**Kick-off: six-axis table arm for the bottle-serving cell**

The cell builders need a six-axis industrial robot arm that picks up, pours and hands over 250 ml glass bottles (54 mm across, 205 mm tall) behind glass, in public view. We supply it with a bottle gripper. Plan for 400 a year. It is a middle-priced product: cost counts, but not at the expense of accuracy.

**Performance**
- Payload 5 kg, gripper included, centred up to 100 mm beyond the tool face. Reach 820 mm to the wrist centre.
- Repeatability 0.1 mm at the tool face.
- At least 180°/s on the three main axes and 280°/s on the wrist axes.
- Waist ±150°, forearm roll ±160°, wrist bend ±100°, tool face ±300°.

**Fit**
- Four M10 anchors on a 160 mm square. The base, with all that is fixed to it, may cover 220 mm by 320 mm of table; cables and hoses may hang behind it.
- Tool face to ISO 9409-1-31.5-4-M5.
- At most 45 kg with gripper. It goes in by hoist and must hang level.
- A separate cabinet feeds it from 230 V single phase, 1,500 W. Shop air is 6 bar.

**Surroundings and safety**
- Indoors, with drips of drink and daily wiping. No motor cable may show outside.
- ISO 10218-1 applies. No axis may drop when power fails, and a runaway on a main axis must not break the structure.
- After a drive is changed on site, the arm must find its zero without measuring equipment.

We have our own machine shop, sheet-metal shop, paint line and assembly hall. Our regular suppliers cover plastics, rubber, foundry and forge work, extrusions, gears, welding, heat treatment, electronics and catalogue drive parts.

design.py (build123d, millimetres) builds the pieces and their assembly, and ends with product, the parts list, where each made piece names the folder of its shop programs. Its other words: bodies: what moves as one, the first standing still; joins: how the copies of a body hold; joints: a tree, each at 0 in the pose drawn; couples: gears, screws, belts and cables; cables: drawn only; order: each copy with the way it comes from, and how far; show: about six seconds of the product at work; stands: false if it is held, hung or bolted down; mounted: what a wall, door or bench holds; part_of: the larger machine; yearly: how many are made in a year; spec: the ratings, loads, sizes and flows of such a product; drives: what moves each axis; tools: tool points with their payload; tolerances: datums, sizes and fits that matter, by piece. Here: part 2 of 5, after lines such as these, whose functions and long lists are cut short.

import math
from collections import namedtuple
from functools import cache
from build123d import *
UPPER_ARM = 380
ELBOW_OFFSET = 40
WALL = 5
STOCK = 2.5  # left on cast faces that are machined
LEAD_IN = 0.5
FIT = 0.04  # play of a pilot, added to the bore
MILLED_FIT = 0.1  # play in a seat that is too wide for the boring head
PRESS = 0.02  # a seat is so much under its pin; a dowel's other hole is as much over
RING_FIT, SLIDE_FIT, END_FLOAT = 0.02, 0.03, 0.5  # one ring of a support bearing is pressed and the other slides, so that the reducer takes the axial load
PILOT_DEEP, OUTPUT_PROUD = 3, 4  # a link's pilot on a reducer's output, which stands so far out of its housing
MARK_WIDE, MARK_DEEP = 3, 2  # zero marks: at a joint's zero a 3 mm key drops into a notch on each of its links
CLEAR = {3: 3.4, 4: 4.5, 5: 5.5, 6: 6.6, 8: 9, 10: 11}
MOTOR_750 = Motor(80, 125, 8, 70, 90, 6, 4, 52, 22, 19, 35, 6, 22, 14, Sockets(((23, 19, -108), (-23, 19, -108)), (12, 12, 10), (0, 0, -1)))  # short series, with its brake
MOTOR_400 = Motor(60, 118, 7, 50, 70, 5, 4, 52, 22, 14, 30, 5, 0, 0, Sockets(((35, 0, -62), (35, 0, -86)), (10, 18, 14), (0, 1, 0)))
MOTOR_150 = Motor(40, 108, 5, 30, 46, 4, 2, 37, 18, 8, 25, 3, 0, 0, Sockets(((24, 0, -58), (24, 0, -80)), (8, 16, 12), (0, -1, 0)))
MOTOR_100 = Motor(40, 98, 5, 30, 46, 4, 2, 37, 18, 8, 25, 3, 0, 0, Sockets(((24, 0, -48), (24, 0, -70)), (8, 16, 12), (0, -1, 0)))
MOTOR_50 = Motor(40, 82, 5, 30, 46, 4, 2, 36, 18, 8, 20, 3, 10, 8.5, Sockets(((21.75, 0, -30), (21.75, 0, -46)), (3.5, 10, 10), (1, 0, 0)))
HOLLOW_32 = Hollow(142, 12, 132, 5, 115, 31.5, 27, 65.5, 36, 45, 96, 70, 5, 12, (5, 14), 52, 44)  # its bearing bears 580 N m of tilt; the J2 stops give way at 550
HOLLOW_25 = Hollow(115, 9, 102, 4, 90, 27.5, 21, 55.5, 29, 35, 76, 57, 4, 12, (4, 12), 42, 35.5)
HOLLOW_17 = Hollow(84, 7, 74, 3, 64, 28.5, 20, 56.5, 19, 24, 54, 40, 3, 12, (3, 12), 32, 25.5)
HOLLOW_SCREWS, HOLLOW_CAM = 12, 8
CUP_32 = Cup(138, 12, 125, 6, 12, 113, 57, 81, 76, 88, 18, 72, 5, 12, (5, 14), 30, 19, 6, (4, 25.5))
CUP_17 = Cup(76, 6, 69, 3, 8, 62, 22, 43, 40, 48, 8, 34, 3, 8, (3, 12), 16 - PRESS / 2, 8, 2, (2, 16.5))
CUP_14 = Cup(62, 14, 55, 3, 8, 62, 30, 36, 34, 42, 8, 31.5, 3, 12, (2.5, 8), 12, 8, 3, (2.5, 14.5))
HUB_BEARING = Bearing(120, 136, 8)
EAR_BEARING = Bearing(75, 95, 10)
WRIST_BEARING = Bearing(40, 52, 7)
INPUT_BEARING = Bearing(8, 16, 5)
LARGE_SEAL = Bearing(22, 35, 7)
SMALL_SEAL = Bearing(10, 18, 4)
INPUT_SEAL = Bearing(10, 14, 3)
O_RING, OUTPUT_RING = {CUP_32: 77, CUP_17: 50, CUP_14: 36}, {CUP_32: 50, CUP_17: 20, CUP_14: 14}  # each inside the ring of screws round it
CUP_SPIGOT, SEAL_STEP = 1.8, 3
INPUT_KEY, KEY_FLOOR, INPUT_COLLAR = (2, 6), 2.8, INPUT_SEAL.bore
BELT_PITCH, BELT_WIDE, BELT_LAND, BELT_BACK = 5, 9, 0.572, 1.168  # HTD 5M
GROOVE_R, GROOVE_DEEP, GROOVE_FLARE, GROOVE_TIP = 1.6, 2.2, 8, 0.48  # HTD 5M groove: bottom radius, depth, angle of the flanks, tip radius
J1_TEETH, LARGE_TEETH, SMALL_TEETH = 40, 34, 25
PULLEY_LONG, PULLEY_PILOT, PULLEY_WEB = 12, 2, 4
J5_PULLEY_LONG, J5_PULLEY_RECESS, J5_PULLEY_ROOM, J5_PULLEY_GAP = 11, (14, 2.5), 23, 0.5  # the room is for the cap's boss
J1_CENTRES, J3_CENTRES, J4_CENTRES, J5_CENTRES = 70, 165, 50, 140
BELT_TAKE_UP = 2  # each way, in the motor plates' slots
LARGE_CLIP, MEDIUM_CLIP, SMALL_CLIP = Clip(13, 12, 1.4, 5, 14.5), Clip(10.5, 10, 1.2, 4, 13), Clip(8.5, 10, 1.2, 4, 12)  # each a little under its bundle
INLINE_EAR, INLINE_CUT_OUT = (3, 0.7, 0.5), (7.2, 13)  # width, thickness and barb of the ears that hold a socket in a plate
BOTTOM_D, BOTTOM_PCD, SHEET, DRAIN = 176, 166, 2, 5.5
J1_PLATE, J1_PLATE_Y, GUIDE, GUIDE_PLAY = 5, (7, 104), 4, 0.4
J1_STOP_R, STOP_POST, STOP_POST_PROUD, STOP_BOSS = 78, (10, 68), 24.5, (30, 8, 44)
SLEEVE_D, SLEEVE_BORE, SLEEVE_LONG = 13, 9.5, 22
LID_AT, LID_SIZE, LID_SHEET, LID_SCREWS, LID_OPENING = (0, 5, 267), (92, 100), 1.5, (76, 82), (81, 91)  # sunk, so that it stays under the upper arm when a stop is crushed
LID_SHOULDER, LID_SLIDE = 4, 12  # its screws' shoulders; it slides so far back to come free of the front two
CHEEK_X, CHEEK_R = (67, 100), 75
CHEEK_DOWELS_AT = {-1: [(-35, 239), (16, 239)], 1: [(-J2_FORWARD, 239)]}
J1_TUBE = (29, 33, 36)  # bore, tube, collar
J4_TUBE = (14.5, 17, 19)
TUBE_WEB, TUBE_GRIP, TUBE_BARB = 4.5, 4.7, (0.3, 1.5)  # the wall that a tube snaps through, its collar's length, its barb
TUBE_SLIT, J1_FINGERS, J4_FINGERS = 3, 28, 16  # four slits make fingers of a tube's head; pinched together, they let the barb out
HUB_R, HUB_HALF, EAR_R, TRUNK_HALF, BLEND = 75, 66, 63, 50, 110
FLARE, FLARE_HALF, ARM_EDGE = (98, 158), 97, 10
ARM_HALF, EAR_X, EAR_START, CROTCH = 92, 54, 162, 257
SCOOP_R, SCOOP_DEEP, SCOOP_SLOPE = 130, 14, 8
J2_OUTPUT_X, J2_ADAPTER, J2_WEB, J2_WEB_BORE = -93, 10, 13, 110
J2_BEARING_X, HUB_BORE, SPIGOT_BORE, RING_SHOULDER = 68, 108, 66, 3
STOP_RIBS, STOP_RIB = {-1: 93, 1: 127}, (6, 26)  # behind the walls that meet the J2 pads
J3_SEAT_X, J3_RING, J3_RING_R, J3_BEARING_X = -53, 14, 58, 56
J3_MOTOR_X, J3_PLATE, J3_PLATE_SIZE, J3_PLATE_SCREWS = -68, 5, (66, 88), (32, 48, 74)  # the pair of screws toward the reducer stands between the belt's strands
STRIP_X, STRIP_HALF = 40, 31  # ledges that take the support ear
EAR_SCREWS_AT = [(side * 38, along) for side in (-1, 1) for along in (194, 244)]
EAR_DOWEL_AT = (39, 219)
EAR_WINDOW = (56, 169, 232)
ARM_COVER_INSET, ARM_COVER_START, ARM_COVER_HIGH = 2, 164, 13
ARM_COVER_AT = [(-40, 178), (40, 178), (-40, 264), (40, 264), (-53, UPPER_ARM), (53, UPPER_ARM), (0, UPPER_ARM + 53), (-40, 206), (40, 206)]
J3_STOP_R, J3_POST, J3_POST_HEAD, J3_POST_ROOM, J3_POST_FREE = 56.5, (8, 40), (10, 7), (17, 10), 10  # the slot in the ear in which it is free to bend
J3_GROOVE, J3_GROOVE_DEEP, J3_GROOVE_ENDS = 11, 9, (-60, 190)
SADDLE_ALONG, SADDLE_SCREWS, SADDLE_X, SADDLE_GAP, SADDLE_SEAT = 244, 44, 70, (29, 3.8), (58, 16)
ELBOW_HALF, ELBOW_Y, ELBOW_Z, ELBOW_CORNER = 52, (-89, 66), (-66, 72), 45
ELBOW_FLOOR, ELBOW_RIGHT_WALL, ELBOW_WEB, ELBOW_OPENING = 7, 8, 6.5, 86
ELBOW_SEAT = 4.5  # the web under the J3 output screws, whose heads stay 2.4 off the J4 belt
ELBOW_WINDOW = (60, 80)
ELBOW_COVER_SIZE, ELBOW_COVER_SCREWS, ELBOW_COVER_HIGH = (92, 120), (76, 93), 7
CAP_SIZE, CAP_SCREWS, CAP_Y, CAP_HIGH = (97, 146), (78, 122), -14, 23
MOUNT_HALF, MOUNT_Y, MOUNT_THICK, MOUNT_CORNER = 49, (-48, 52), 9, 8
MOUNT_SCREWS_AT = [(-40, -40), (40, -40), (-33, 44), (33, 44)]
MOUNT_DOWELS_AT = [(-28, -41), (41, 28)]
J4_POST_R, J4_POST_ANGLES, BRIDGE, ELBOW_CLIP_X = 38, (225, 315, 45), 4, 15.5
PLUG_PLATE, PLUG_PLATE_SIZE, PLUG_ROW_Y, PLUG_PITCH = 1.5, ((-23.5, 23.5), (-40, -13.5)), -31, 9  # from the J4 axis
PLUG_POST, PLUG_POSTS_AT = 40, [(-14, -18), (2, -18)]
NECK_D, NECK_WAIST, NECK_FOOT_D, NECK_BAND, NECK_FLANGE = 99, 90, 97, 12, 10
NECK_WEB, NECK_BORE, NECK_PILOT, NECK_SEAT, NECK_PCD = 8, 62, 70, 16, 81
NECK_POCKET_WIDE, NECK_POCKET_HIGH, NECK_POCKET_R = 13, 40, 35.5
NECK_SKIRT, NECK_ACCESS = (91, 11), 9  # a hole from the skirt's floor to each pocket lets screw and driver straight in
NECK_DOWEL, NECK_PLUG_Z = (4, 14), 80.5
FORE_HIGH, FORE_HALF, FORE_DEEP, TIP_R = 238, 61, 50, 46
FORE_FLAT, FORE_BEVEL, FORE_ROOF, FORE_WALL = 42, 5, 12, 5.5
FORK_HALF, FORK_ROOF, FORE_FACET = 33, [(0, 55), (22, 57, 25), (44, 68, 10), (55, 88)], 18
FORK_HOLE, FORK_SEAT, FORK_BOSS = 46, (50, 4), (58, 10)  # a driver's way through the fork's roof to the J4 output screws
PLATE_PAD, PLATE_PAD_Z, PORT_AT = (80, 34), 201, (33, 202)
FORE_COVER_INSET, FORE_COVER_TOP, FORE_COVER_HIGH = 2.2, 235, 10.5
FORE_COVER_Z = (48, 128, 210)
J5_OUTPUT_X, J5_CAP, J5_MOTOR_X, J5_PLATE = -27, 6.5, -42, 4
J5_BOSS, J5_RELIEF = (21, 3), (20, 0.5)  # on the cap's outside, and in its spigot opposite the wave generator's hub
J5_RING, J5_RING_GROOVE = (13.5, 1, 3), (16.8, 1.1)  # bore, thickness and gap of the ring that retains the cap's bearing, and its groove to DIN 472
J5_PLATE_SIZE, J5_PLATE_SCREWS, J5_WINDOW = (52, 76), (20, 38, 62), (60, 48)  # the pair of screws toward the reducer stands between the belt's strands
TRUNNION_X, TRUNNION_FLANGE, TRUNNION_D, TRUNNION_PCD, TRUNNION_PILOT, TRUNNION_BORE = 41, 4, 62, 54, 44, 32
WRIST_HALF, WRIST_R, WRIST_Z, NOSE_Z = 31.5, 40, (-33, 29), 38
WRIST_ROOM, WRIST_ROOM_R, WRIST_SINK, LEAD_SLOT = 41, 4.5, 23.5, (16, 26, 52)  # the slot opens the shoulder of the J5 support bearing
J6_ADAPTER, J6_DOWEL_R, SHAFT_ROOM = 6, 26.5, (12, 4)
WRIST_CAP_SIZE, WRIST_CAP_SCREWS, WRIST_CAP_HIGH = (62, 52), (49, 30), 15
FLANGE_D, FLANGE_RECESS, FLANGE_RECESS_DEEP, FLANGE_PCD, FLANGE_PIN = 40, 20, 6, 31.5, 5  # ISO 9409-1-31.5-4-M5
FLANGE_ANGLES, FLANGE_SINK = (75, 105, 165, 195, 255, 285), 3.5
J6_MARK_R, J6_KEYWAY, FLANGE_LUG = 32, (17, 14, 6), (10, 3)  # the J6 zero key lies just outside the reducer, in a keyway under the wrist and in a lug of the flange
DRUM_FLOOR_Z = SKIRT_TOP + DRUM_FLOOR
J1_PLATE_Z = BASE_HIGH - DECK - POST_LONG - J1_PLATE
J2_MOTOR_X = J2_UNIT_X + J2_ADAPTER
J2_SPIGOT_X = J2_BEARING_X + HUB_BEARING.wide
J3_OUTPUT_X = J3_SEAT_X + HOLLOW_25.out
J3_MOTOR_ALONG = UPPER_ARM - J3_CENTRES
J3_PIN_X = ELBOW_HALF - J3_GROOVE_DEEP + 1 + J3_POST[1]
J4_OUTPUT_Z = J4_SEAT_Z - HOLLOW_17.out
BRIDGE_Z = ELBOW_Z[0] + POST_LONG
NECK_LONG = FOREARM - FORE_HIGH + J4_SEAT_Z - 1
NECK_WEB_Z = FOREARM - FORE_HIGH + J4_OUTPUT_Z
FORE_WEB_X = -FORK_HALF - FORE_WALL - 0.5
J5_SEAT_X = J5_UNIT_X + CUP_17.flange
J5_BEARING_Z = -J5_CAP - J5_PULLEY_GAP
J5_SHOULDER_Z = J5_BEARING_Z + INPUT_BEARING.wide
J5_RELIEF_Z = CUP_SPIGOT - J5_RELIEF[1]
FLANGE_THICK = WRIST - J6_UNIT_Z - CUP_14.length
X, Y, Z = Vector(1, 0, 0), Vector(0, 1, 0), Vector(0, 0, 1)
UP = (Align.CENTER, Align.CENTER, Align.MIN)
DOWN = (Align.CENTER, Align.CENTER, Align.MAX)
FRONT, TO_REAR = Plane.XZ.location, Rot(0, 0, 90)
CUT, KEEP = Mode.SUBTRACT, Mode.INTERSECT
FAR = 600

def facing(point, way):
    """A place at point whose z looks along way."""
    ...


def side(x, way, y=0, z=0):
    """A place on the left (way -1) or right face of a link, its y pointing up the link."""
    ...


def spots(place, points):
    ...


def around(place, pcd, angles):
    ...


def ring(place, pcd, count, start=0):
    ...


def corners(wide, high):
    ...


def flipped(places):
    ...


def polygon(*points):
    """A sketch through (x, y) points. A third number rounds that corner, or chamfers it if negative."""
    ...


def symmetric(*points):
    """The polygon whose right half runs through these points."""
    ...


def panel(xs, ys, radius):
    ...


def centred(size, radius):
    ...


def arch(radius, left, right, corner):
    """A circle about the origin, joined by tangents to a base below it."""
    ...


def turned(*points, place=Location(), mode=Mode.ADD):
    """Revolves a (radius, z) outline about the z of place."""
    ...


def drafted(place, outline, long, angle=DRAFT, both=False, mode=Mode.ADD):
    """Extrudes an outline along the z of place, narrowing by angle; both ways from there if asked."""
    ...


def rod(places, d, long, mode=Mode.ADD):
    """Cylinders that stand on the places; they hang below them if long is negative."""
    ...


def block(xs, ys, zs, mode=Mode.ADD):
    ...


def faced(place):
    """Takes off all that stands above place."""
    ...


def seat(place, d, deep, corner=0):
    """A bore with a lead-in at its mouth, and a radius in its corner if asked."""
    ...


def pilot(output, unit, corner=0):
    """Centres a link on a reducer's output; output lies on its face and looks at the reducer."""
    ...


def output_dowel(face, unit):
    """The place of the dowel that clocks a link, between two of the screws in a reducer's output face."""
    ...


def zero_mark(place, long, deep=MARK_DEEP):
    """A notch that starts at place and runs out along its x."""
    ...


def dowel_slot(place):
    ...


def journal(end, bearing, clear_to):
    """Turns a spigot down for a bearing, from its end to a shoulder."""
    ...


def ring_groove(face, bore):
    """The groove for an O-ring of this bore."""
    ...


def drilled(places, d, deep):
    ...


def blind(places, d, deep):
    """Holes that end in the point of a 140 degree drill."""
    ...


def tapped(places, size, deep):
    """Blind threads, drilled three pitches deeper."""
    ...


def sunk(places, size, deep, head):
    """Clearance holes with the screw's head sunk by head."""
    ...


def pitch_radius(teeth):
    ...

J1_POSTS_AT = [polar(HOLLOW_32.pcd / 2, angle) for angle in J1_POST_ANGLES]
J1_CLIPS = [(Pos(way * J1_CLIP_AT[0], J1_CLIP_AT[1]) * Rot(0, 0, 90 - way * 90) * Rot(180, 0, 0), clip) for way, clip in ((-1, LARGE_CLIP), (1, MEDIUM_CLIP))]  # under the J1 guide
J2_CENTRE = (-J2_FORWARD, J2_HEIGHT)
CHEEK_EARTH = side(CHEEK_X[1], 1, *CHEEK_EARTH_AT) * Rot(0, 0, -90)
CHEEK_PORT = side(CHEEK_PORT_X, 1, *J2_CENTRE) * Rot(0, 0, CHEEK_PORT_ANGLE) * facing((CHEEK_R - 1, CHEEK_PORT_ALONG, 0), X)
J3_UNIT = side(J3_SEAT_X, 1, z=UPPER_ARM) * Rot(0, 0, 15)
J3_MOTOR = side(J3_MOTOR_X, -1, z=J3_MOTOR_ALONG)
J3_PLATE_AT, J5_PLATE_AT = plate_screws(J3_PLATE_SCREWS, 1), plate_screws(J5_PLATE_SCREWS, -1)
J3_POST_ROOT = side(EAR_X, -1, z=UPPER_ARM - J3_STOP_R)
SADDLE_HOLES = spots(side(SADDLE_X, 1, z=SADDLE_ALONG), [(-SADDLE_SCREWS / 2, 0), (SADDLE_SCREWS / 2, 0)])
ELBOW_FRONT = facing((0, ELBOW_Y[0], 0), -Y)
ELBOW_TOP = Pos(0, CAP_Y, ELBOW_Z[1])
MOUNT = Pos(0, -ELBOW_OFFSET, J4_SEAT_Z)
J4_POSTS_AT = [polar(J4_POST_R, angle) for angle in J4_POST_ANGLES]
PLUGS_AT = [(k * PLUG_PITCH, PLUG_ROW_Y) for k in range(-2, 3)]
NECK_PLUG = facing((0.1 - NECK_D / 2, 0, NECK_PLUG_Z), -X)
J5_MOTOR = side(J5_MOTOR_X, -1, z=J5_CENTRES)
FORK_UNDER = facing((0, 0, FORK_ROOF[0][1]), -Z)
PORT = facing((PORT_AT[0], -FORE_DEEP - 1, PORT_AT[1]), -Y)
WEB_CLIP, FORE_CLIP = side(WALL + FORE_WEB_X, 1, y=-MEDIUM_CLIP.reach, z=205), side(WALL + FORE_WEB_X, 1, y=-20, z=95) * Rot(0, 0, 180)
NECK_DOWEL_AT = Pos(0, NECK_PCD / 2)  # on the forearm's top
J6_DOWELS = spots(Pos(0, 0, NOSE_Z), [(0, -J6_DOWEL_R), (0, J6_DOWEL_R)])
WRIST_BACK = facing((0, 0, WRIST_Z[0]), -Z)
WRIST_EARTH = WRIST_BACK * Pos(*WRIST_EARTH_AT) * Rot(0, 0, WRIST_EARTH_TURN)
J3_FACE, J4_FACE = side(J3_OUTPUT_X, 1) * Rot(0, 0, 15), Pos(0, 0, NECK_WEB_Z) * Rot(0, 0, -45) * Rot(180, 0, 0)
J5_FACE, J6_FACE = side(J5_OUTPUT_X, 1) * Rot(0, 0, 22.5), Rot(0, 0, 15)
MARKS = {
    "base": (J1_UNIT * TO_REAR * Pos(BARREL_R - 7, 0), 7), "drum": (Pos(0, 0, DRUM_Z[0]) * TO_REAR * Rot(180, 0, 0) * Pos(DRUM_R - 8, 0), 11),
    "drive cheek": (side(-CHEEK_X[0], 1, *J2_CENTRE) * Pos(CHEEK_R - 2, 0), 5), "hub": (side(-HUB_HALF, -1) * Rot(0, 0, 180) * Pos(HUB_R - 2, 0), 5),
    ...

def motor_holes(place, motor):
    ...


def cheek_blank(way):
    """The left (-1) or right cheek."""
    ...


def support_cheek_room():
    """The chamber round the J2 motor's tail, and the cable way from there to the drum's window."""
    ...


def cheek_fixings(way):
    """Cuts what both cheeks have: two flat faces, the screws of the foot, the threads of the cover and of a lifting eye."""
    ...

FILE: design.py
def make_support_cheek():
    """It takes its place from the J2 support bearing before its screws are tightened."""
    inner, deep = side(CHEEK_X[0], -1, *J2_CENTRE), J2_SPIGOT_X + END_FLOAT - CHEEK_X[0]
    with BuildPart() as cheek:
        add(cheek_blank(1))
        add(support_cheek_room(), mode=CUT)
        cheek_fixings(1)
        tapped([CHEEK_PORT * Pos(0, 0, 0.5)], 5, 10)
        # seat of the J2 support bearing, the dowel's slot and the shoulder's earth screw
        seat(inner, HUB_BEARING.od + SLIDE_FIT, deep)
        drilled([inner], HUB_BEARING.od - 2 * RING_SHOULDER, deep + 1.5)
        extrude(dowel_slot(side(CHEEK_X[0], -1, *CHEEK_DOWELS_AT[1][0])), -9, mode=CUT)
        tapped([CHEEK_EARTH], 4, 9)
    return cheek.part


# ================================================================ upper arm; z runs from J2 to J3
@cache
def arm_outline(wall=0):
    with BuildSketch() as outline:
        Circle(HUB_R - wall)
        with Locations((0, UPPER_ARM)):
            Circle(EAR_R - wall)
        Rectangle(2 * (TRUNK_HALF - wall), UPPER_ARM, align=(Align.CENTER, Align.MIN))
        fillet([v for v in outline.vertices() if 1 < v.Y < UPPER_ARM - 1], BLEND + wall)
    return outline.sketch


def ear_outline(start, wall, corner):
    """The arm's outline from start to the elbow end."""
    with BuildSketch() as outline:
        add(arm_outline(wall))
        with Locations((0, start)):
            Rectangle(FAR, FAR, align=(Align.CENTER, Align.MAX), mode=CUT)
        fillet(outline.vertices().group_by(Axis.Y)[0], corner)
    return outline.sketch


def arm_body(wall):
    """The flared trunk with its rounded edges and the scoop that lets the forearm fold in."""
    hub, flare, lag = HUB_HALF - 0.5 - wall, FLARE_HALF - wall, wall / 4
    front = symmetric((hub, -HUB_R - 10), (hub, FLARE[0] + lag, 40 + wall), (flare, FLARE[1] + lag, 20 - wall), (flare, UPPER_ARM + EAR_R + 10))
    with BuildPart() as body:
        drafted(FRONT, front, HUB_R + 2)
        extrude(Plane.YZ * arm_outline(wall), FAR, both=True, mode=KEEP)
        fillet([e for e in body.edges() if e.center().Y < -1 and abs((e % 0.5).X) < 0.9], ARM_EDGE - wall)
        mirror(about=Plane.XZ)
        with Locations(Pos(0, SCOOP_DEEP - TRUNK_HALF, CROTCH) * Rot(-SCOOP_SLOPE, 0, 0) * Pos(0, -SCOOP_R, 8)):
            Cylinder(SCOOP_R + wall, 140, align=DOWN, mode=CUT)
    return body.part


@cache
def arm_blank():
    left, end = -ARM_HALF - STOCK - 1, UPPER_ARM + EAR_R + 10
    stepped = polygon((left, -HUB_R - 10), (-left, -HUB_R - 10), (-left, EAR_START + STOCK), (EAR_X + STOCK + 1, EAR_START + STOCK), (EAR_X + STOCK + 1, CROTCH), (-EAR_X - 0.5, CROTCH, 4), (-EAR_X - 0.5, end), (left, end))
    with BuildPart() as arm:
        add(arm_body(0))
        drafted(FRONT, stepped, HUB_R + 2, both=True, mode=KEEP)
        # hub: rim round the J2 reducer, spigot for the support bearing
        rod([side(-HUB_HALF - STOCK, 1)], 2 * HUB_R + 1, 20)
        rod([side(J2_SPIGOT_X + STOCK, -1)], HUB_BEARING.bore + 2 * STOCK, 25)
        rod([J3_UNIT * Pos(0, 0, STOCK)], 2 * J3_RING_R, -10)
    return arm.part


@cache
def arm_room():
    outside, floor = -ARM_HALF - STOCK - 1, -EAR_X - WALL - 1.5
    half, crotch = ARM_HALF - WALL, CROTCH - WALL - 1.5
    stepped = polygon((-half, -FAR), (half, -FAR), (half, EAR_START - WALL), (STRIP_X, EAR_START - WALL), (STRIP_X, crotch, 4), (floor, crotch), (floor, FAR), (-half, FAR))
    with BuildPart() as room:
        add(arm_body(WALL))
        extrude(Plane.XZ * stepped, FAR, both=True, mode=KEEP)
        block((-FAR, floor), (-FAR, FAR), (ARM_COVER_START + 10, FAR), CUT)
        extrude(side(outside, 1) * ear_outline(ARM_COVER_START + 4, WALL + 1.5, 12), floor - outside)
        extrude(side(EAR_X + STOCK + 1, -1) * panel((-STRIP_HALF, STRIP_HALF), (EAR_WINDOW[1], CROTCH - 8), 6), 24)
        # hub: web and rim for the J2 drive, the spigot's bore, ribs behind the stops
        rod([side(J2_MOTOR_X + J2_WEB, -1)], 2 * HUB_R + 1, FAR, CUT)
        rod([side(J2_MOTOR_X - STOCK, -1)], CUP_32.od - 2 * STOCK, J2_MOTOR_X + HUB_HALF)
        rod([side(J2_MOTOR_X - STOCK, 1)], J2_WEB_BORE, 2 * J2_WEB)
        rod([side(J2_SPIGOT_X + STOCK, -1)], HUB_BORE - 2 * STOCK, 25)
        for way, along in STOP_RIBS.items():
            block((-FAR, FAR), (way * (TRUNK_HALF - STOP_RIB[1]), way * FAR), (along - STOP_RIB[0] / 2, along + STOP_RIB[0] / 2), CUT)
        # left ear: ring for the J3 reducer, bars for its motor, bosses for the cover
        rod([side(J3_SEAT_X - J3_RING, 1, z=UPPER_ARM)], 2 * EAR_R, J3_RING, CUT)
        rod([side(J3_SEAT_X + STOCK, -1, z=UPPER_ARM)], HOLLOW_25.body - 2 * STOCK, 2 * J3_RING)
        for way in (-1, 1):
            along = J3_MOTOR_ALONG + way * J3_PLATE_SCREWS[2] / 2
            block((J3_MOTOR_X - STOCK, floor + 3), (-FAR, FAR), (along - 5.5, along + 5.5), CUT)
        rod(spots(side(outside, -1), ARM_COVER_AT), 12, outside - floor, CUT)
    return room.part


def make_upper_arm():
    left, step, spigot_end = side(-ARM_HALF, -1), side(EAR_X, 1), side(J2_SPIGOT_X, 1)
    with BuildPart() as arm:
        add(arm_blank())
        add(arm_room(), mode=CUT)
        # left: cover face, seat of the J2 drive, pads of the J3 motor
        faced(left)
        rod([side(-HUB_HALF, -1)], 2 * HUB_R + 4, 2 * STOCK, CUT)
        seat(side(-HUB_HALF, -1), CUP_32.od + MILLED_FIT, J2_MOTOR_X + HUB_HALF)
        drilled(ring(side(J2_MOTOR_X, -1), CUP_32.pcd, CUP_32.screws), 6, J2_WEB)
        extrude(J3_MOTOR * centred((J3_PLATE_SIZE[0] + 1, J3_PLATE_SIZE[1] + 2 * BELT_TAKE_UP), 8.5), 30, mode=CUT)
        tapped(spots(J3_MOTOR, J3_PLATE_AT), 4, 12)
        tapped(spots(left, ARM_COVER_AT), 4, 10)
        zero_mark(*MARKS["hub"])
        # right: spigot, step for the support ear, seat of the J3 reducer
        faced(side(ARM_HALF, 1))
        rod([spigot_end], 2 * HUB_R, 2 * STOCK, CUT)
        journal(spigot_end, HUB_BEARING, HUB_R)
        seat(spigot_end, HUB_BORE, 20)
        block((EAR_X, FAR), (-FAR, FAR), (EAR_START, FAR), CUT)
        drilled(spots(step, EAR_SCREWS_AT), 6, EAR_X - STRIP_X + 1)
        blind([step * Pos(*EAR_DOWEL_AT)], 6 - PRESS, 9)
        rod([J3_UNIT], 2 * J3_RING_R + 1, 2 * STOCK, CUT)
        seat(J3_UNIT, HOLLOW_25.body, J3_RING)
        drilled(ring(J3_UNIT, HOLLOW_25.pcd, HOLLOW_SCREWS), HOLLOW_25.screw, J3_RING)
        zero_mark(*MARKS["ear"])
    return arm.part


@cache
def ear_blank():
    inner, outer, floor = EAR_X - STOCK, ARM_HALF + STOCK, EAR_X + WALL + 1
    centre, ring_high, shoulder = side(inner, 1, z=UPPER_ARM), J3_BEARING_X + EAR_BEARING.wide + 3 - inner, EAR_BEARING.od / 2 - RING_SHOULDER
    with BuildPart() as pocket:
        drafted(side(outer, -1), ear_outline(ARM_COVER_START + 4, WALL + 1.5, 12), outer - floor)
        fillet(pocket.faces().sort_by(Axis.X)[0].edges(), 3)
        turned((0, 0), (EAR_R + 1, 0), (EAR_R, ring_high), (0, ring_high), place=centre, mode=CUT)
        with Locations(*spots(side(floor - 1, 1), ARM_COVER_AT)):
            Cone(7.5, 5.5, outer - floor + 2, align=UP, mode=CUT)
        # ledges for the ear's screws and dowel, a rib under the cable saddle, a boss for the J3 stop pin
        for way in (-1, 1):
            ledge = panel(sorted((way * STRIP_HALF, way * EAR_R)), (ARM_COVER_AT[0][1], ARM_COVER_AT[2][1]), 3)
            drafted(side(floor - 1, 1), ledge, SADDLE_X + 2.5 - floor, 2.5, mode=CUT)
        drafted(side(floor - 1, 1, z=SADDLE_ALONG), centred((2 * TRUNK_HALF, 13), 3), SADDLE_X + 3 - floor, 2.5, mode=CUT)
        with Locations(side(floor - 1, 1, z=UPPER_ARM - J3_STOP_R)):
            Cone(13, 12, J3_PIN_X + 1 - floor, align=UP, mode=CUT)
    with BuildPart() as ear:
        drafted(side(inner, 1), ear_outline(EAR_START + 0.5, 0, 4), outer - inner)
        add(pocket.part, mode=CUT)
        drafted(side(floor + 3, -1), panel((-EAR_WINDOW[0] / 2, EAR_WINDOW[0] / 2), (EAR_WINDOW[1] + 4, EAR_WINDOW[2]), 8), floor + 4 - inner, 3, mode=CUT)
        turned((0, 0), (shoulder - 3, 0), (shoulder - 2, 25), (0, 25), place=centre, mode=CUT)
    return ear.part


def make_support_ear():
    """It takes its place from the J3 support bearing before its screws are tightened."""
    inner, outer = side(EAR_X, -1), side(ARM_HALF, 1)
    with BuildPart() as ear:
        add(ear_blank())
        # inner face: seat of the J3 support bearing, the dowel's slot and the stop pin
        faced(inner)
        seat(inner * Pos(0, UPPER_ARM), EAR_BEARING.od + SLIDE_FIT, J3_BEARING_X + EAR_BEARING.wide + END_FLOAT - EAR_X)
        drilled([inner * Pos(0, UPPER_ARM)], EAR_BEARING.od - 2 * RING_SHOULDER, 16)
        extrude(dowel_slot(side(EAR_X, -1, *EAR_DOWEL_AT)), -9, mode=CUT)
        drilled([J3_POST_ROOT], J3_POST[0] - PRESS, J3_PIN_X - EAR_X)
        extrude(J3_POST_ROOT * centred(J3_POST_ROOM, 4.2), -J3_POST_FREE, mode=CUT)
        # outer face: cover, fixing screws and the cable saddle
        faced(outer)
        tapped(spots(outer, ARM_COVER_AT), 4, 10)
        sunk(spots(outer, EAR_SCREWS_AT), 6, ARM_HALF - EAR_X, ARM_HALF - SADDLE_X)
        extrude(side(SADDLE_X, 1, z=SADDLE_ALONG) * centred(SADDLE_SEAT, 4.2), STOCK, mode=CUT)
        tapped(SADDLE_HOLES, 4, 7.5)
    return ear.part


# ================================================================ elbow housing; J3 is its x axis
def elbow_outline(front, low, high, wall=0):
    return polygon((front, low, 6), (ELBOW_Y[1] - wall, low, ELBOW_CORNER - wall), (ELBOW_Y[1] - wall, high, 8), (front, high, 6))


@cache
def elbow_blank():
    outline = elbow_outline(ELBOW_Y[0] - STOCK, ELBOW_Z[0] - STOCK, ELBOW_Z[1] + STOCK)
    recess, spigot, boss = HOLLOW_25.od / 2 - 1, EAR_BEARING.bore / 2 + STOCK, J3_OUTPUT_X - PILOT_DEEP - STOCK
    with BuildPart() as elbow:
        drafted(side(0, 1), outline, ELBOW_HALF, 1, both=True)
        fillet(elbow.faces().filter_by(Axis.X).edges(), 4)
        end = J3_BEARING_X + EAR_BEARING.wide + STOCK
        turned((0, ELBOW_HALF), (spigot + 2, ELBOW_HALF), (spigot + 1, J3_BEARING_X + 2), (spigot - 0.5, end), (0, end), place=side(0, 1))
        turned((0, -ELBOW_HALF), (recess, -ELBOW_HALF), (recess - 0.5, J3_OUTPUT_X - 9), (44, J3_OUTPUT_X - 9), (43, boss), (0, boss), place=side(0, 1), mode=CUT)
    return elbow.part


@cache
def elbow_room():
    left, right, web = WALL - ELBOW_HALF, ELBOW_HALF - ELBOW_RIGHT_WALL, J3_OUTPUT_X + ELBOW_WEB
    front, roof = ELBOW_Y[0] + WALL, ELBOW_Z[1] - WALL
    with BuildPart() as room:
        extrude(side(left, 1) * elbow_outline(front, ELBOW_Z[0] + ELBOW_FLOOR, roof, WALL + 1), right - left)
        fillet(room.faces().filter_by(Axis.X).edges(), 3)
        extrude(ELBOW_TOP * Pos(0, 0, STOCK) * centred((CAP_SIZE[0] - 11, CAP_SIZE[1] - 11), 8), -2 * WALL - STOCK)
        extrude(ELBOW_FRONT * Pos(0, 0, STOCK) * centred(ELBOW_WINDOW, 8), -2 * WALL - STOCK)
        rod([Pos(0, -ELBOW_OFFSET, ELBOW_Z[0] - STOCK)], ELBOW_OPENING - 2 * STOCK, 2 * ELBOW_FLOOR)
        rod([Pos(0, -ELBOW_OFFSET, ELBOW_Z[0] + ELBOW_FLOOR)], ELBOW_OPENING + 1, ELBOW_FLOOR)  # the floor's fillets stay clear of the opening's bore
        rod([side(right - 1, 1)], SPIGOT_BORE - 2 * STOCK, J3_BEARING_X + EAR_BEARING.wide + STOCK - right + 1)
        # the wall behind the J3 stop's groove
        behind = ELBOW_HALF - J3_GROOVE_DEEP - 4
        turned((J3_STOP_R - 16, right), (J3_STOP_R - 9, behind), (J3_STOP_R + 9, behind), (J3_STOP_R + 14, right), place=side(0, 1), mode=CUT)
        # the wall round the J3 reducer, and bosses for cap, cover and J4 mount
        turned((0, left - 1), (HOLLOW_25.od / 2 + 6.5, left - 1), (HOLLOW_25.od / 2 + 6.5, J3_OUTPUT_X - 2, 4), (54, J3_OUTPUT_X - 2), (44, web), (36, web), (35, web + 1.5), (0, web + 1.5), place=side(0, 1), mode=CUT)
        for x, y in corners(*CAP_SCREWS):
            extrude(ELBOW_TOP * Pos(x + math.copysign(8, x), y + math.copysign(8, y), STOCK) * centred((27, 27), 5), -18, mode=CUT)
        for x, z in corners(*ELBOW_COVER_SCREWS):
            extrude(ELBOW_FRONT * Pos(x + math.copysign(8, x), z) * centred((27, 11), 5), -16, mode=CUT)
        for x, y in MOUNT_SCREWS_AT + MOUNT_DOWELS_AT:
            rod([Pos(x, y - ELBOW_OFFSET, ELBOW_Z[0])], 13, 14, CUT)
    return room.part


def make_elbow():
    left, right, output = side(-ELBOW_HALF, -1), side(ELBOW_HALF, 1), side(J3_OUTPUT_X, -1)
    under, end = facing((0, -ELBOW_OFFSET, ELBOW_Z[0]), -Z), side(J3_BEARING_X + EAR_BEARING.wide, 1)
    with BuildPart() as elbow:
        add(elbow_blank())
        add(elbow_room(), mode=CUT)
        # left: room for the J3 reducer and the pilot on its output
        seat(left, HOLLOW_25.od + 3, ELBOW_HALF + J3_OUTPUT_X - 7)
        rod([output * Pos(0, 0, PILOT_DEEP)], HOLLOW_25.body + 2, 10, CUT)
        pilot(output, HOLLOW_25)
        rod(output_dowel(J3_FACE, HOLLOW_25), HOLLOW_25.dowel[0] - PRESS, 2 * ELBOW_WEB, CUT)
        zero_mark(*MARKS["elbow"])
        drilled([output], HOLLOW_25.shaft + 3, 2 * ELBOW_WEB)
        drilled(ring(output, HOLLOW_25.out_pcd, HOLLOW_25.out_screws, 15), CLEAR[4], 2 * ELBOW_WEB)
        # right: spigot, seats of the output screws, groove for the J3 stop pin
        faced(end)
        journal(end, EAR_BEARING, EAR_R)
        seat(end, SPIGOT_BORE, end.position.X - ELBOW_HALF + ELBOW_RIGHT_WALL + 1)
        rod([side(J3_OUTPUT_X + ELBOW_SEAT, 1)], SPIGOT_BORE - 1, 2 * STOCK, CUT)
        with BuildSketch(right) as groove:
            SlotArc(Edge.make_circle(J3_STOP_R, Plane.XY, *J3_GROOVE_ENDS), J3_GROOVE)
        extrude(groove.sketch, -J3_GROOVE_DEEP, mode=CUT)
        # underside, front and top
        faced(under)
        drilled([under], ELBOW_OPENING, ELBOW_FLOOR)
        tapped(flipped(spots(MOUNT * Pos(0, 0, MOUNT_THICK), MOUNT_SCREWS_AT)), 4, 8.5)
        blind(flipped(spots(MOUNT * Pos(0, 0, MOUNT_THICK), MOUNT_DOWELS_AT)), 4 + PRESS, 7)
        faced(ELBOW_FRONT)
        tapped(spots(ELBOW_FRONT, corners(*ELBOW_COVER_SCREWS)), 4, 10)
        faced(ELBOW_TOP)
        tapped(spots(ELBOW_TOP, corners(*CAP_SCREWS)), 4, 10)
    return elbow.part


# ================================================================ forearm; J5 is its x axis
def fore_outline(wall, top, corner):
    """The forearm from the side, less a wall, cut off at top."""
    half = TIP_R + (FORE_DEEP - TIP_R) * top / FORE_HIGH - wall
    return Rot(0, 0, 180) * arch(TIP_R - wall, (-half, -top), (half, -top), corner)


def fore_cover_holes():
    return [(way * (TIP_R + (FORE_DEEP - TIP_R) * z / FORE_HIGH - FORE_COVER_INSET - 7), z) for way in (-1, 1) for z in FORE_COVER_Z]


def fork_gap(wall):
    """The gap between the cheeks; its roof rises to both faces, where the wrist swings out."""
    half = FORK_HALF + wall
    with BuildPart() as gap:
        drafted(FRONT * Pos(0, 0, -FORE_DEEP - 5), panel((-half - 1, half + 1), (-FAR, FAR), 3), FORE_DEEP + 5, 1.1)
        mirror(about=Plane.XZ)
        extrude(Plane.YZ * symmetric((FORK_ROOF[-1][0], -TIP_R - 5), *[(y, z + 1.1 * wall, *blend) for y, z, *blend in reversed(FORK_ROOF)]), FAR, both=True, mode=KEEP)
    return gap.part


@cache
def forearm_blank():
    outline = fore_outline(0, FORE_HIGH + 3 * STOCK, 3)
    with BuildPart() as fore:
        extrude(Plane.YZ * outline, FORE_FLAT)
        drafted(side(FORE_FLAT, 1), outline, FORE_HALF + STOCK - FORE_FLAT, FORE_BEVEL)
        mirror(about=Plane.YZ)
        drafted(FRONT, panel((-2 * FORE_HALF, 2 * FORE_HALF), (-2 * TIP_R, FORE_HIGH + STOCK + 1), 3), 2 * FORE_DEEP, 1.1, both=True, mode=KEEP)
        drafted(facing((0, 3 - FORE_DEEP, PLATE_PAD_Z), -Y), centred(PLATE_PAD, 6), 4.5, 20)
        add(fork_gap(0), mode=CUT)
        for x, y in corners(2, 2):  # facets on the four upper corners
            faced(Plane((x * FORE_HALF, y * FORE_DEEP, FORE_HIGH - FORE_FACET), z_dir=(x, y, 1)).location)
    return fore.part

@cache
def forearm_room():
    outside = FORE_HALF + STOCK
    with BuildPart() as room:
        extrude(Plane.YZ * fore_outline(FORE_WALL + 1, FORE_HIGH - FORE_ROOF, 18), outside, both=True)
        add(fork_gap(FORE_WALL), mode=CUT)
        block((FORE_WEB_X, FORE_WEB_X + WALL), (-FAR, FAR), (FORK_ROOF[0][1], FAR), CUT)
        # pads for the J5 reducer, its motor and the trunnion, bosses for clips and covers
        rod([side(J5_SEAT_X - STOCK, 1)], 2 * TIP_R, 10, CUT)
        rod([side(TRUNNION_X + STOCK, -1)], TRUNNION_D + 2, 8, CUT)
        rod([WEB_CLIP, FORE_CLIP], 12, -7, CUT)
        rod(spots(J5_MOTOR * Pos(0, 0, STOCK), J5_PLATE_AT), 14, -14, CUT)
        for way in (-1, 1):
            rod(spots(side(way * outside, way), fore_cover_holes()), 10, FORK_HALF - outside, CUT)
        rod([PORT], 14, -14, CUT)
        drilled([FORK_UNDER], *FORK_BOSS)
        rod([FORK_UNDER], FORK_HOLE - 2 * STOCK, -FORK_BOSS[1] - 1)
        extrude(J5_MOTOR * Pos(0, 0, 5) * centred(J5_WINDOW, 6), -20)
        rod([side(J5_SEAT_X - STOCK, 1)], CUP_17.body - 2 * STOCK, 16)
        rod([side(TRUNNION_X + STOCK, -1)], TRUNNION_PILOT - 2 * STOCK, 14)
    return room.part


def make_forearm():
    top, trunnion = Pos(0, 0, FORE_HIGH), side(TRUNNION_X, 1)
    unit = side(J5_SEAT_X, -1)
    with BuildPart() as fore:
        add(forearm_blank())
        add(forearm_room(), mode=CUT)
        for way in (-1, 1):
            faced(side(way * FORE_HALF, way))
            tapped(spots(side(way * FORE_HALF, way), fore_cover_holes()), 3, 8)
        # left: seat of the J5 reducer and pads of its motor
        rod([unit], CUP_17.od + 3, FORE_HALF, CUT)
        seat(unit, CUP_17.body, 12)
        drilled(ring(unit, CUP_17.pcd, CUP_17.screws, 22.5), 3, 12)
        rod(spots(J5_MOTOR, J5_PLATE_AT), 16, STOCK + 1, CUT)
        drilled(spots(J5_MOTOR, J5_PLATE_AT), 4, 12)
        # right: seat of the trunnion; on the web inside the left cheek: threads of the cable clips
        rod([trunnion], TRUNNION_D + 4, STOCK + 1, CUT)
        seat(trunnion, TRUNNION_PILOT, 10)
        drilled(ring(trunnion, TRUNNION_PCD, 4, 45), 3, 10)
        drilled([WEB_CLIP, FORE_CLIP], 4, 7)
        # roof of the fork: the plugged way to the J4 output screws
        drilled([FORK_UNDER], *FORK_SEAT)
        drilled([FORK_UNDER], FORK_HOLE, FORK_BOSS[1] + 1)
        # top: the neck's pilot, screws and dowel; front: the plugged air port
        faced(top)
        seat(top, NECK_PILOT, NECK_SEAT)
        drilled(ring(top, NECK_PCD, 4, 45), 5, FORE_ROOF + 1.5)
        blind([top * NECK_DOWEL_AT], NECK_DOWEL[0] - PRESS, NECK_DOWEL[1] / 2 + 1)
        zero_mark(*MARKS["fork"])
        rod([PORT], 11, 2, CUT)
        tapped([PORT], 5, 9.5)
    return fore.part


# ================================================================ J4 mount, neck and wrist body
def make_j4_mount():
    top = Pos(0, 0, MOUNT_THICK)
    with BuildPart() as mount:
        extrude(panel((-MOUNT_HALF, MOUNT_HALF), MOUNT_Y, MOUNT_CORNER), MOUNT_THICK)
        seat(Rot(180, 0, 0), HOLLOW_17.body, MOUNT_THICK)
        drilled(ring(top, HOLLOW_17.pcd, HOLLOW_SCREWS), HOLLOW_17.screw, MOUNT_THICK)
        drilled(spots(top, J4_POSTS_AT), 5, MOUNT_THICK)
        drilled(spots(top, MOUNT_SCREWS_AT), CLEAR[4], MOUNT_THICK)
        drilled(spots(top, MOUNT_DOWELS_AT), 4 - PRESS, MOUNT_THICK)
        zero_mark(*MARKS["mount"])
    return mount.part


def neck_pocket():
    return side(NECK_POCKET_R, 1) * panel((-NECK_POCKET_WIDE / 2, NECK_POCKET_WIDE / 2), (NECK_FLANGE, NECK_FLANGE + NECK_POCKET_HIGH), 2.2)


def make_neck():
    """Its foot stands on the forearm at z = 0."""
    web, skirt, spigot = NECK_WEB_Z - NECK_WEB, NECK_LONG - NECK_SKIRT[1], NECK_PILOT / 2 - FIT / 2
    waist = (NECK_LONG - NECK_BAND + NECK_FLANGE) / 2
    with BuildPart() as neck:
        turned((J4_TUBE[2] / 2, web, -LEAD_IN), (NECK_BORE / 2, web), (NECK_BORE / 2, -3), (spigot, -3, -LEAD_IN), (spigot, 0), (NECK_FOOT_D / 2, 0, -LEAD_IN), (NECK_FOOT_D / 2, NECK_FLANGE),
               (NECK_WAIST / 2 - 1, waist, 170), (NECK_D / 2, NECK_LONG - NECK_BAND), (NECK_D / 2, NECK_LONG, -LEAD_IN), (NECK_SKIRT[0] / 2, NECK_LONG), (NECK_SKIRT[0] / 2, skirt),
               (HOLLOW_17.body / 2 + 1, skirt), (HOLLOW_17.body / 2 + 1, NECK_WEB_Z + PILOT_DEEP), (HOLLOW_17.out_d / 2 + FIT / 2, NECK_WEB_Z + PILOT_DEEP, -LEAD_IN), (HOLLOW_17.out_d / 2 + FIT / 2, NECK_WEB_Z),
               (HOLLOW_17.shaft / 2 + 1.5, NECK_WEB_Z), (HOLLOW_17.shaft / 2 + 1.5, web + TUBE_WEB), (J4_TUBE[2] / 2, web + TUBE_WEB))
        drilled(ring(Pos(0, 0, NECK_WEB_Z), HOLLOW_17.out_pcd, HOLLOW_17.out_screws, 15), CLEAR[3], NECK_WEB)
        rod(output_dowel(J4_FACE, HOLLOW_17), HOLLOW_17.dowel[0] - PRESS, NECK_WEB, CUT)
        for angle in range(0, 360, 90):
            extrude(Rot(0, 0, angle) * neck_pocket(), NECK_D / 2, mode=CUT)
        drilled(ring(Pos(0, 0, NECK_FLANGE), NECK_PCD, 4), CLEAR[5], NECK_FLANGE)
        drilled(ring(Pos(0, 0, skirt), NECK_PCD, 4), NECK_ACCESS, skirt - NECK_FLANGE - NECK_POCKET_HIGH + 1)
        blind(flipped([Rot(0, 0, -45) * NECK_DOWEL_AT]), NECK_DOWEL[0] + PRESS, NECK_DOWEL[1] / 2 + 1)
        drilled([NECK_PLUG * Pos(0, 0, 0.1)], 4, 7)
        zero_mark(*MARKS["neck"])
    return neck.part


def wrist_outline(top=WRIST_Z[1]):
    """The wrist body seen along J5: a barrel with a flat back and a flat shoulder."""
    belly = WRIST_R + 2
    return symmetric((WRIST_CAP_SIZE[1] / 2 + 1.5, WRIST_Z[0], 2), (belly, -3, WRIST_R), (belly - (top + 3) / 4, top))


def lead_slot():
    """The floor of the groove along which the J6 motor's sockets slide in."""
    wide, out, deep = LEAD_SLOT
    return Pos(0, 0, NOSE_Z - deep) * panel((0, out), (-wide / 2, wide / 2), 6.2)


def make_wrist_body():
    right, output, nose = side(WRIST_HALF, 1), side(J5_OUTPUT_X, -1), Pos(0, 0, NOSE_Z)
    with BuildPart() as wrist:
        extrude(Plane.YZ * wrist_outline(), WRIST_HALF, both=True)
        rod([nose], CUP_14.od, WRIST_Z[1] - NOSE_Z)
        # room for the J6 motor and its sockets
        extrude(centred((WRIST_ROOM, WRIST_ROOM), WRIST_ROOM_R), FAR, both=True, mode=CUT)
        extrude(lead_slot(), FAR, mode=CUT)
        tapped(ring(nose, CUP_14.pcd, CUP_14.screws, 22.5), 3, 6.5)
        blind(J6_DOWELS, 3 - PRESS, 5.5)
        tapped(spots(WRIST_BACK, corners(*WRIST_CAP_SCREWS)), 3, 7.5)
        tapped([WRIST_EARTH], 3, 6)
        zero_mark(*MARKS["belly"])
        zero_mark(*MARKS["wrist"])
        # left: pilot, dowel and O-ring on the J5 output, a shut room for its shaft's end; right: seat of the support bearing
        rod([output * Pos(0, 0, PILOT_DEEP)], CUP_17.body + 2, WRIST_HALF, CUT)
        pilot(output, CUP_17)
        rod(output_dowel(J5_FACE, CUP_17), CUP_17.dowel[0] - PRESS, 8, CUT)
        ring_groove(output, OUTPUT_RING[CUP_17])
        drilled([output], *SHAFT_ROOM)
        sunk(ring(side(0, 1), CUP_17.out_pcd, CUP_17.out_screws, 22.5), 3, WRIST_HALF, WRIST_SINK)
        seat(right, WRIST_BEARING.od - RING_FIT, WRIST_BEARING.wide)
        drilled([right], WRIST_BEARING.od - 4, WRIST_HALF - WRIST_ROOM / 2 + WRIST_ROOM_R)
    return wrist.part


# ================================================================ turned pieces of the drives
def cup_lid(unit, thick, bore, play=0):
    """The disc that shuts a cup reducer's input side: spigot, O-ring groove and bolt ring. bore: its inner outline, from the spigot back."""
    rim, spigot = (unit.od - play) / 2, unit.pilot / 2 - FIT / 2
    turned((rim, -thick, -LEAD_IN), (rim, 0, -LEAD_IN), (spigot, 0), (spigot, CUP_SPIGOT, -LEAD_IN), *bore)
    ring_groove(Location(), O_RING[unit])
    drilled(ring(Location(), unit.pcd, unit.screws), CLEAR[unit.screw], thick)


def motor_bore(motor, seal, thick):
    """Inner outline of a motor adapter: the lip seal's seat and the motor's pilot."""
    step, lip = SEAL_STEP - thick, seal.bore / 2 + 2
    return [(lip, CUP_SPIGOT), (lip, step + seal.wide), (seal.od / 2, step + seal.wide), (seal.od / 2, step, -LEAD_IN), (motor.pilot / 2 + FIT / 2, step), (motor.pilot / 2 + FIT / 2, -thick, -LEAD_IN)]


def make_j2_adapter():
    with BuildPart() as adapter:
        cup_lid(CUP_32, J2_ADAPTER, motor_bore(MOTOR_750, LARGE_SEAL, J2_ADAPTER), play=0.5)
        drilled(motor_holes(Location(), MOTOR_750), MOTOR_750.screw, J2_ADAPTER)
    return adapter.part


def make_j6_adapter():
    square = Rot(0, 0, -22.5)
    with BuildPart() as adapter:
        cup_lid(CUP_14, J6_ADAPTER, motor_bore(MOTOR_50, SMALL_SEAL, J6_ADAPTER))
        drilled(motor_holes(square, MOTOR_50), MOTOR_50.screw, J6_ADAPTER)
        drilled(ring(square, 2 * J6_DOWEL_R, 2, 90), 3 + PRESS, J6_ADAPTER)
    return adapter.part


def make_j5_cap():
    """Its bearing lies between a shoulder and a retaining ring, and locates the input shaft both ways; a lip seal keeps the gear's grease from it."""
    relief, seal, mouth = J5_RELIEF[0] / 2, INPUT_SEAL.od / 2, -J5_CAP - J5_BOSS[1]
    with BuildPart() as cap:
        cup_lid(CUP_17, J5_CAP, [(relief, CUP_SPIGOT), (relief, J5_RELIEF_Z), (seal, J5_RELIEF_Z, -0.3), (seal, -J5_CAP)])
        rod([Pos(0, 0, mouth)], *J5_BOSS)
        seat(facing((0, 0, mouth), -Z), INPUT_BEARING.od - PRESS / 2, J5_SHOULDER_Z - mouth)
        drilled([Pos(0, 0, J5_BEARING_Z)], *J5_RING_GROOVE)
    return cap.part


def j5_key_places():
    """The middles of the two keys along the J5 input shaft: under the pulley and under the wave generator."""
    return [-J5_CAP - 4.5, CUP_17.hub[0] + 5.5]


def make_j5_shaft():
    """z = 0 is the reducer's input face; the pulley's end lies toward -z."""
    radius, collar = INPUT_BEARING.bore / 2, INPUT_COLLAR / 2
    start, end = -J5_CAP - J5_PULLEY_LONG + J5_PULLEY_RECESS[1] - 0.2, CUP_17.hub[1] + INPUT_BEARING.wide - 0.3
    with BuildPart() as shaft:
        turned((0, start), (radius, start, -0.3), (radius, J5_SHOULDER_Z), (collar, J5_SHOULDER_Z), (collar, CUP_17.hub[0]), (radius, CUP_17.hub[0]), (radius, end, -0.3), (0, end))
        tapped([facing((0, 0, start), -Z), Pos(0, 0, end)], 3, 7.5)
        for z in j5_key_places():
            with BuildSketch(side(KEY_FLOOR, 1, z=z)):
                SlotOverall(INPUT_KEY[1], INPUT_KEY[0], rotation=90)
            extrude(amount=INPUT_KEY[0], mode=CUT)
    return shaft.part


@cache
def toothed(teeth):
    """The outline of an HTD 5M pulley, its first groove toward +x: round bottom, flared flanks, rounded tips."""
    tip, flare = pitch_radius(teeth) - BELT_LAND, math.radians(GROOVE_FLARE)
    mouth = GROOVE_R / math.cos(flare) + GROOVE_DEEP * math.tan(flare)
    with BuildSketch() as outline:
        Circle(tip)
        with PolarLocations(tip - GROOVE_DEEP + GROOVE_R, teeth):
            add(TO_REAR * arch(GROOVE_R, (-mouth, -GROOVE_DEEP), (mouth, -GROOVE_DEEP), 0.2), mode=CUT)
        fillet([v for v in outline.vertices() if math.hypot(v.X, v.Y) > tip - 0.01], GROOVE_TIP)
    return outline.sketch


def pulley_grooves(teeth, start, long):
    with BuildSketch(Plane.XY.offset(start)) as grooves:
        Circle(pitch_radius(teeth))
        add(toothed(teeth), mode=CUT)
    extrude(grooves.sketch, long, mode=CUT)


def reducer_pulley(unit, teeth, web):
    """It is centred on the input end of a hollow reducer, whose face is z = 0."""
    tip, pilot, bore, top = pitch_radius(teeth) - BELT_LAND, unit.in_d / 2 + FIT / 2, unit.bore / 2, PULLEY_LONG - PULLEY_PILOT
    recess = [(unit.in_pcd / 2 + 3.5, top), (unit.in_pcd / 2 + 3.5, web), (bore, web)] if web < top else [(bore, top)]
    with BuildPart() as pulley:
        turned((pilot, -PULLEY_PILOT), (tip, -PULLEY_PILOT), (tip, top), *recess, (bore, 0), (pilot, 0))
        pulley_grooves(teeth, -PULLEY_PILOT, PULLEY_LONG)
        drilled(ring(Pos(0, 0, web), unit.in_pcd, 6), CLEAR[3], web)
    return pulley.part


def make_j1_pulley():
    return reducer_pulley(HOLLOW_32, J1_TEETH, PULLEY_WEB)


def make_large_pulley():
    return reducer_pulley(HOLLOW_25, LARGE_TEETH, PULLEY_WEB)


def make_j4_pulley():
    return reducer_pulley(HOLLOW_17, SMALL_TEETH, PULLEY_LONG - PULLEY_PILOT)


def make_j5_pulley():
    """Its nose reaches into the cap's boss, and bears at z = 0 on the inner ring of the bearing."""
    tip, bore, top = pitch_radius(SMALL_TEETH) - BELT_LAND, INPUT_BEARING.bore / 2 + 0.005, J5_PULLEY_LONG
    recess, floor, nose, room = J5_PULLEY_RECESS[0] / 2, top - J5_PULLEY_RECESS[1], INPUT_COLLAR / 2, J5_PULLEY_ROOM / 2
    with BuildPart() as pulley:
        turned((bore, 0), (nose, 0), (nose, J5_BOSS[1]), (room, J5_BOSS[1]), (room, 0), (tip, 0), (tip, top), (recess, top), (recess, floor), (bore, floor))
        pulley_grooves(SMALL_TEETH, 0, J5_PULLEY_LONG)
        block((0, bore + 1), (-INPUT_KEY[0] / 2, INPUT_KEY[0] / 2), (0, top), CUT)
    return pulley.part


def make_trunnion():
    """z = 0 is its seat in the forearm's right cheek; its journal slides in the J5 support bearing."""
    shoulder, end = WRIST_HALF + END_FLOAT - TRUNNION_X, WRIST_HALF - WRIST_BEARING.wide - TRUNNION_X
    pilot, spigot, bore = TRUNNION_PILOT / 2 - FIT / 2, (WRIST_BEARING.bore - SLIDE_FIT) / 2, TRUNNION_BORE / 2
    with BuildPart() as trunnion:
        turned((bore, end, -1), (spigot, end, -LEAD_IN), (spigot, shoulder), (pilot, shoulder, -0.3), (pilot, 0), (TRUNNION_D / 2, 0), (TRUNNION_D / 2, TRUNNION_FLANGE, -LEAD_IN), (bore, TRUNNION_FLANGE, -2))
        drilled(ring(Pos(0, 0, TRUNNION_FLANGE), TRUNNION_PCD, 4, 45), CLEAR[3], TRUNNION_FLANGE)
    return trunnion.part


def guide_tube(sizes, fingers, long):
    """A liner for a reducer's spinning bore; its head stands on z = 0, and its four fingers snap behind the web."""
    (bore, tube, hole), (barb, ramp), behind = (d / 2 for d in sizes), TUBE_BARB, -TUBE_GRIP
    collar = hole - FIT / 2
    with BuildPart() as guide:
        turned((bore, -long, -0.4), (tube, -long, -0.4), (tube, behind - ramp), (hole - barb, behind - ramp), (hole + barb, behind - 0.3), (hole + barb, behind), (collar, behind), (collar, 0),
               (hole + 3, 0), (hole + 3, 2), (bore, 2, -1))
        for plane in (Plane.XZ, Plane.YZ):
            with BuildSketch(plane) as slit:
                SlotOverall(2 * fingers, TUBE_SLIT, rotation=90)
            extrude(slit.sketch, 2 * hole, both=True, mode=CUT)
    return guide.part


def make_j1_tube():
    """Its lower end turns in the J1 guide."""
    return guide_tube(J1_TUBE, J1_FINGERS, DRUM_FLOOR_Z - J1_PLATE_Z + GUIDE + 2)


def make_j4_tube():
    """Its upper end turns in the J4 guide, and keeps the cables off its edge."""
    return guide_tube(J4_TUBE, J4_FINGERS, BRIDGE_Z + BRIDGE + GUIDE + 1 - J4_OUTPUT_Z + NECK_WEB)


def make_j1_stop_pin():
    """Tempered to 34 HRC, so that it bends and doesn't snap."""
    radius, long = STOP_POST[0] / 2, STOP_POST[1]
    with BuildPart() as post:
        turned((0, 0), (radius, 0, -1), (radius, long, -1), (0, long))
    return post.part


def make_stop_sleeve():
    with BuildPart() as sleeve:
        turned((SLEEVE_BORE / 2, 0, -LEAD_IN), (SLEEVE_D / 2, 0), (SLEEVE_D / 2, SLEEVE_LONG, -1), (SLEEVE_BORE / 2, SLEEVE_LONG))
    return sleeve.part


def j3_post(stock=0):
    """Its foot is z = 0; stock is left on the shank for grinding."""
    (d, long), (head, high) = J3_POST, J3_POST_HEAD
    shank = (d + stock) / 2
    with BuildPart() as post:
        turned((0, 0), (shank, 0, -0.8), (shank, long - high), (head / 2, long - high + 1), (head / 2, long, -1), (0, long))
    return post.part


def make_j3_stop_pin():
    """Tempered to 34 HRC, so that it bends and doesn't snap."""
    return j3_post()


def flange_lug():
    wide, out = FLANGE_LUG[0] / 2, J6_MARK_R + MARK_DEEP
    return arch(FLANGE_D / 2, (-wide, -out), (wide, -out), 2)


def make_tool_flange():
    """Its face is ISO 9409-1-31.5-4-M5; z = 0 lies on the J6 output."""
    face, spigot = Pos(0, 0, FLANGE_THICK), CUP_14.bore / 2 - FIT / 2
    with BuildPart() as flange:
        turned((0, -2), (spigot, -2, -LEAD_IN), (spigot, 0), (FLANGE_D / 2, 0), (FLANGE_D / 2, FLANGE_THICK, -LEAD_IN), (FLANGE_RECESS / 2, FLANGE_THICK, -LEAD_IN),
               (FLANGE_RECESS / 2, FLANGE_THICK - FLANGE_RECESS_DEEP), (0, FLANGE_THICK - FLANGE_RECESS_DEEP))
        extrude(flange_lug(), FLANGE_LUG[1])
        ring_groove(Rot(180, 0, 0), OUTPUT_RING[CUP_14])
        drilled(ring(face, FLANGE_PCD, 4, 45), 5, FLANGE_THICK)
        blind(ring(face, FLANGE_PCD, 1), FLANGE_PIN + PRESS / 2, 7)
        sunk(around(face, CUP_14.out_pcd, FLANGE_ANGLES), 3, FLANGE_THICK, FLANGE_SINK)
        blind(flipped(output_dowel(J6_FACE, CUP_14)), CUP_14.dowel[0] - PRESS, CUP_14.dowel[1] / 2 + 1)
        zero_mark(*MARKS["flange"])
    return flange.part


# ================================================================ sheet and plate
def motor_seat(place, motor, thick):
    """Cuts a motor's pilot and threads in a plate; place lies on its top."""
    drilled([place], motor.pilot + 0.3, thick)
    drilled(motor_holes(place, motor), motor.screw, thick)


def belt_slots(points, size, thick):
    with BuildSketch() as slots:
        with Locations(*points):
            SlotCenterToCenter(2 * BELT_TAKE_UP, CLEAR[size], rotation=90)
    extrude(slots.sketch, thick, mode=CUT)


def make_j1_plate():
    front, back = J1_PLATE_Y
    with BuildPart() as plate:
        extrude(symmetric((20, 34, 10), (46, front, 6), (71, front, 7), (71, 27, 10), (34, 76, 10), (34, back, 4)), J1_PLATE)
        motor_seat(Pos(0, J1_CENTRES, J1_PLATE), MOTOR_400, J1_PLATE)
        belt_slots(J1_POSTS_AT, 5, J1_PLATE)
    return plate.part


def make_j1_guide():
    """It steadies the free end of the J1 tube and carries the base's cable clips."""
    top = Pos(0, 0, GUIDE)
    with BuildPart() as guide:
        extrude(symmetric((18, -24, 12), (71, 8, 6), (71, 26, 6)), GUIDE)
        drilled([top], J1_TUBE[1] + GUIDE_PLAY, GUIDE)
        drilled(spots(top, J1_POSTS_AT[2:]), CLEAR[5], GUIDE)
        for place, clip in J1_CLIPS:
            drilled([place], clip.screw, GUIDE)
    return guide.part


def make_j3_plate():
    with BuildPart() as plate:
        extrude(centred(J3_PLATE_SIZE, 8.5), J3_PLATE)
        motor_seat(Pos(0, 0, J3_PLATE), MOTOR_400, J3_PLATE)
        belt_slots(J3_PLATE_AT, 4, J3_PLATE)
    return plate.part


def make_j4_bridge():
    """It spans the J4 pulley and holds the motor behind it; of aluminium like its posts, it leads the motor's heat to the housing."""
    half, back = MOTOR_150.side / 2 + 1, J4_CENTRES + MOTOR_150.side / 2 + 2
    with BuildPart() as bridge:
        extrude(polygon((-33, -35, 6), (33, -35, 6), (33, 36, 4), (half, 46, 4), (half, back, 2), (-half, back, 2), (-half, -10, 4), (-33, -19, 4)), BRIDGE)
        motor_seat(Pos(0, J4_CENTRES, BRIDGE), MOTOR_150, BRIDGE)
        drilled([Pos(0, 0, BRIDGE)], J4_TUBE[1] + 9, BRIDGE)
        belt_slots(J4_POSTS_AT, 5, BRIDGE)
    return bridge.part


def make_j4_guide():
    """It steadies the free end of the J4 tube and carries the elbow's cable clip and plug plate."""
    top = Pos(0, 0, GUIDE)
    with BuildPart() as guide:
        extrude(polygon((-33, -35, 6), (33, -35, 6), (33, 14, 4), (-14, 14, 8), (-14, -10, 4), (-33, -19, 4)), GUIDE)
        drilled([top], J4_TUBE[1] + GUIDE_PLAY, GUIDE)
        drilled(spots(top, J4_POSTS_AT[:2]), CLEAR[5], GUIDE)
        drilled([top * Pos(ELBOW_CLIP_X, 0)], LARGE_CLIP.screw, GUIDE)
        drilled(spots(top, PLUG_POSTS_AT), 3, GUIDE)
    return guide.part


def make_plug_plate():
    """It holds the sockets at which the forearm's leads part from the arm's harness."""
    with BuildPart() as plate:
        extrude(panel(*PLUG_PLATE_SIZE, 2), PLUG_PLATE)
        with Locations(*PLUGS_AT):
            Box(*INLINE_CUT_OUT, PLUG_PLATE, align=UP, mode=CUT)
        drilled(spots(Pos(0, 0, PLUG_PLATE), PLUG_POSTS_AT), CLEAR[3], PLUG_PLATE)
    return plate.part


def make_j5_plate():
    with BuildPart() as plate:
        extrude(centred(J5_PLATE_SIZE, 5), J5_PLATE)
        motor_seat(Pos(0, 0, J5_PLATE), MOTOR_100, J5_PLATE)
        belt_slots(J5_PLATE_AT, 4, J5_PLATE)
    return plate.part


def make_bottom_plate():
    """It drains into the channels under the foot."""
    with BuildPart() as plate:
        rod([Location()], BOTTOM_D, SHEET)
        drilled(ring(Pos(0, 0, SHEET), BOTTOM_PCD, 6), CLEAR[4], SHEET)
        drilled([Pos(0, 0, SHEET)], DRAIN, SHEET)
    return plate.part


def make_drum_lid():
    """Its front slides by two open slots under the screws that the hub covers."""
    holes = corners(*LID_SCREWS)
    with BuildPart() as lid:
        extrude(centred(LID_SIZE, 3), LID_SHEET)
        drilled(spots(Pos(0, 0, LID_SHEET), holes[1::2]), CLEAR[LID_SHOULDER], LID_SHEET)
        with BuildSketch():
            with Locations(*[(x, y - LID_SLIDE / 2) for x, y in holes[::2]]):
                SlotCenterToCenter(LID_SLIDE, CLEAR[LID_SHOULDER], rotation=90)
        extrude(amount=LID_SHEET, mode=CUT)
    return lid.part
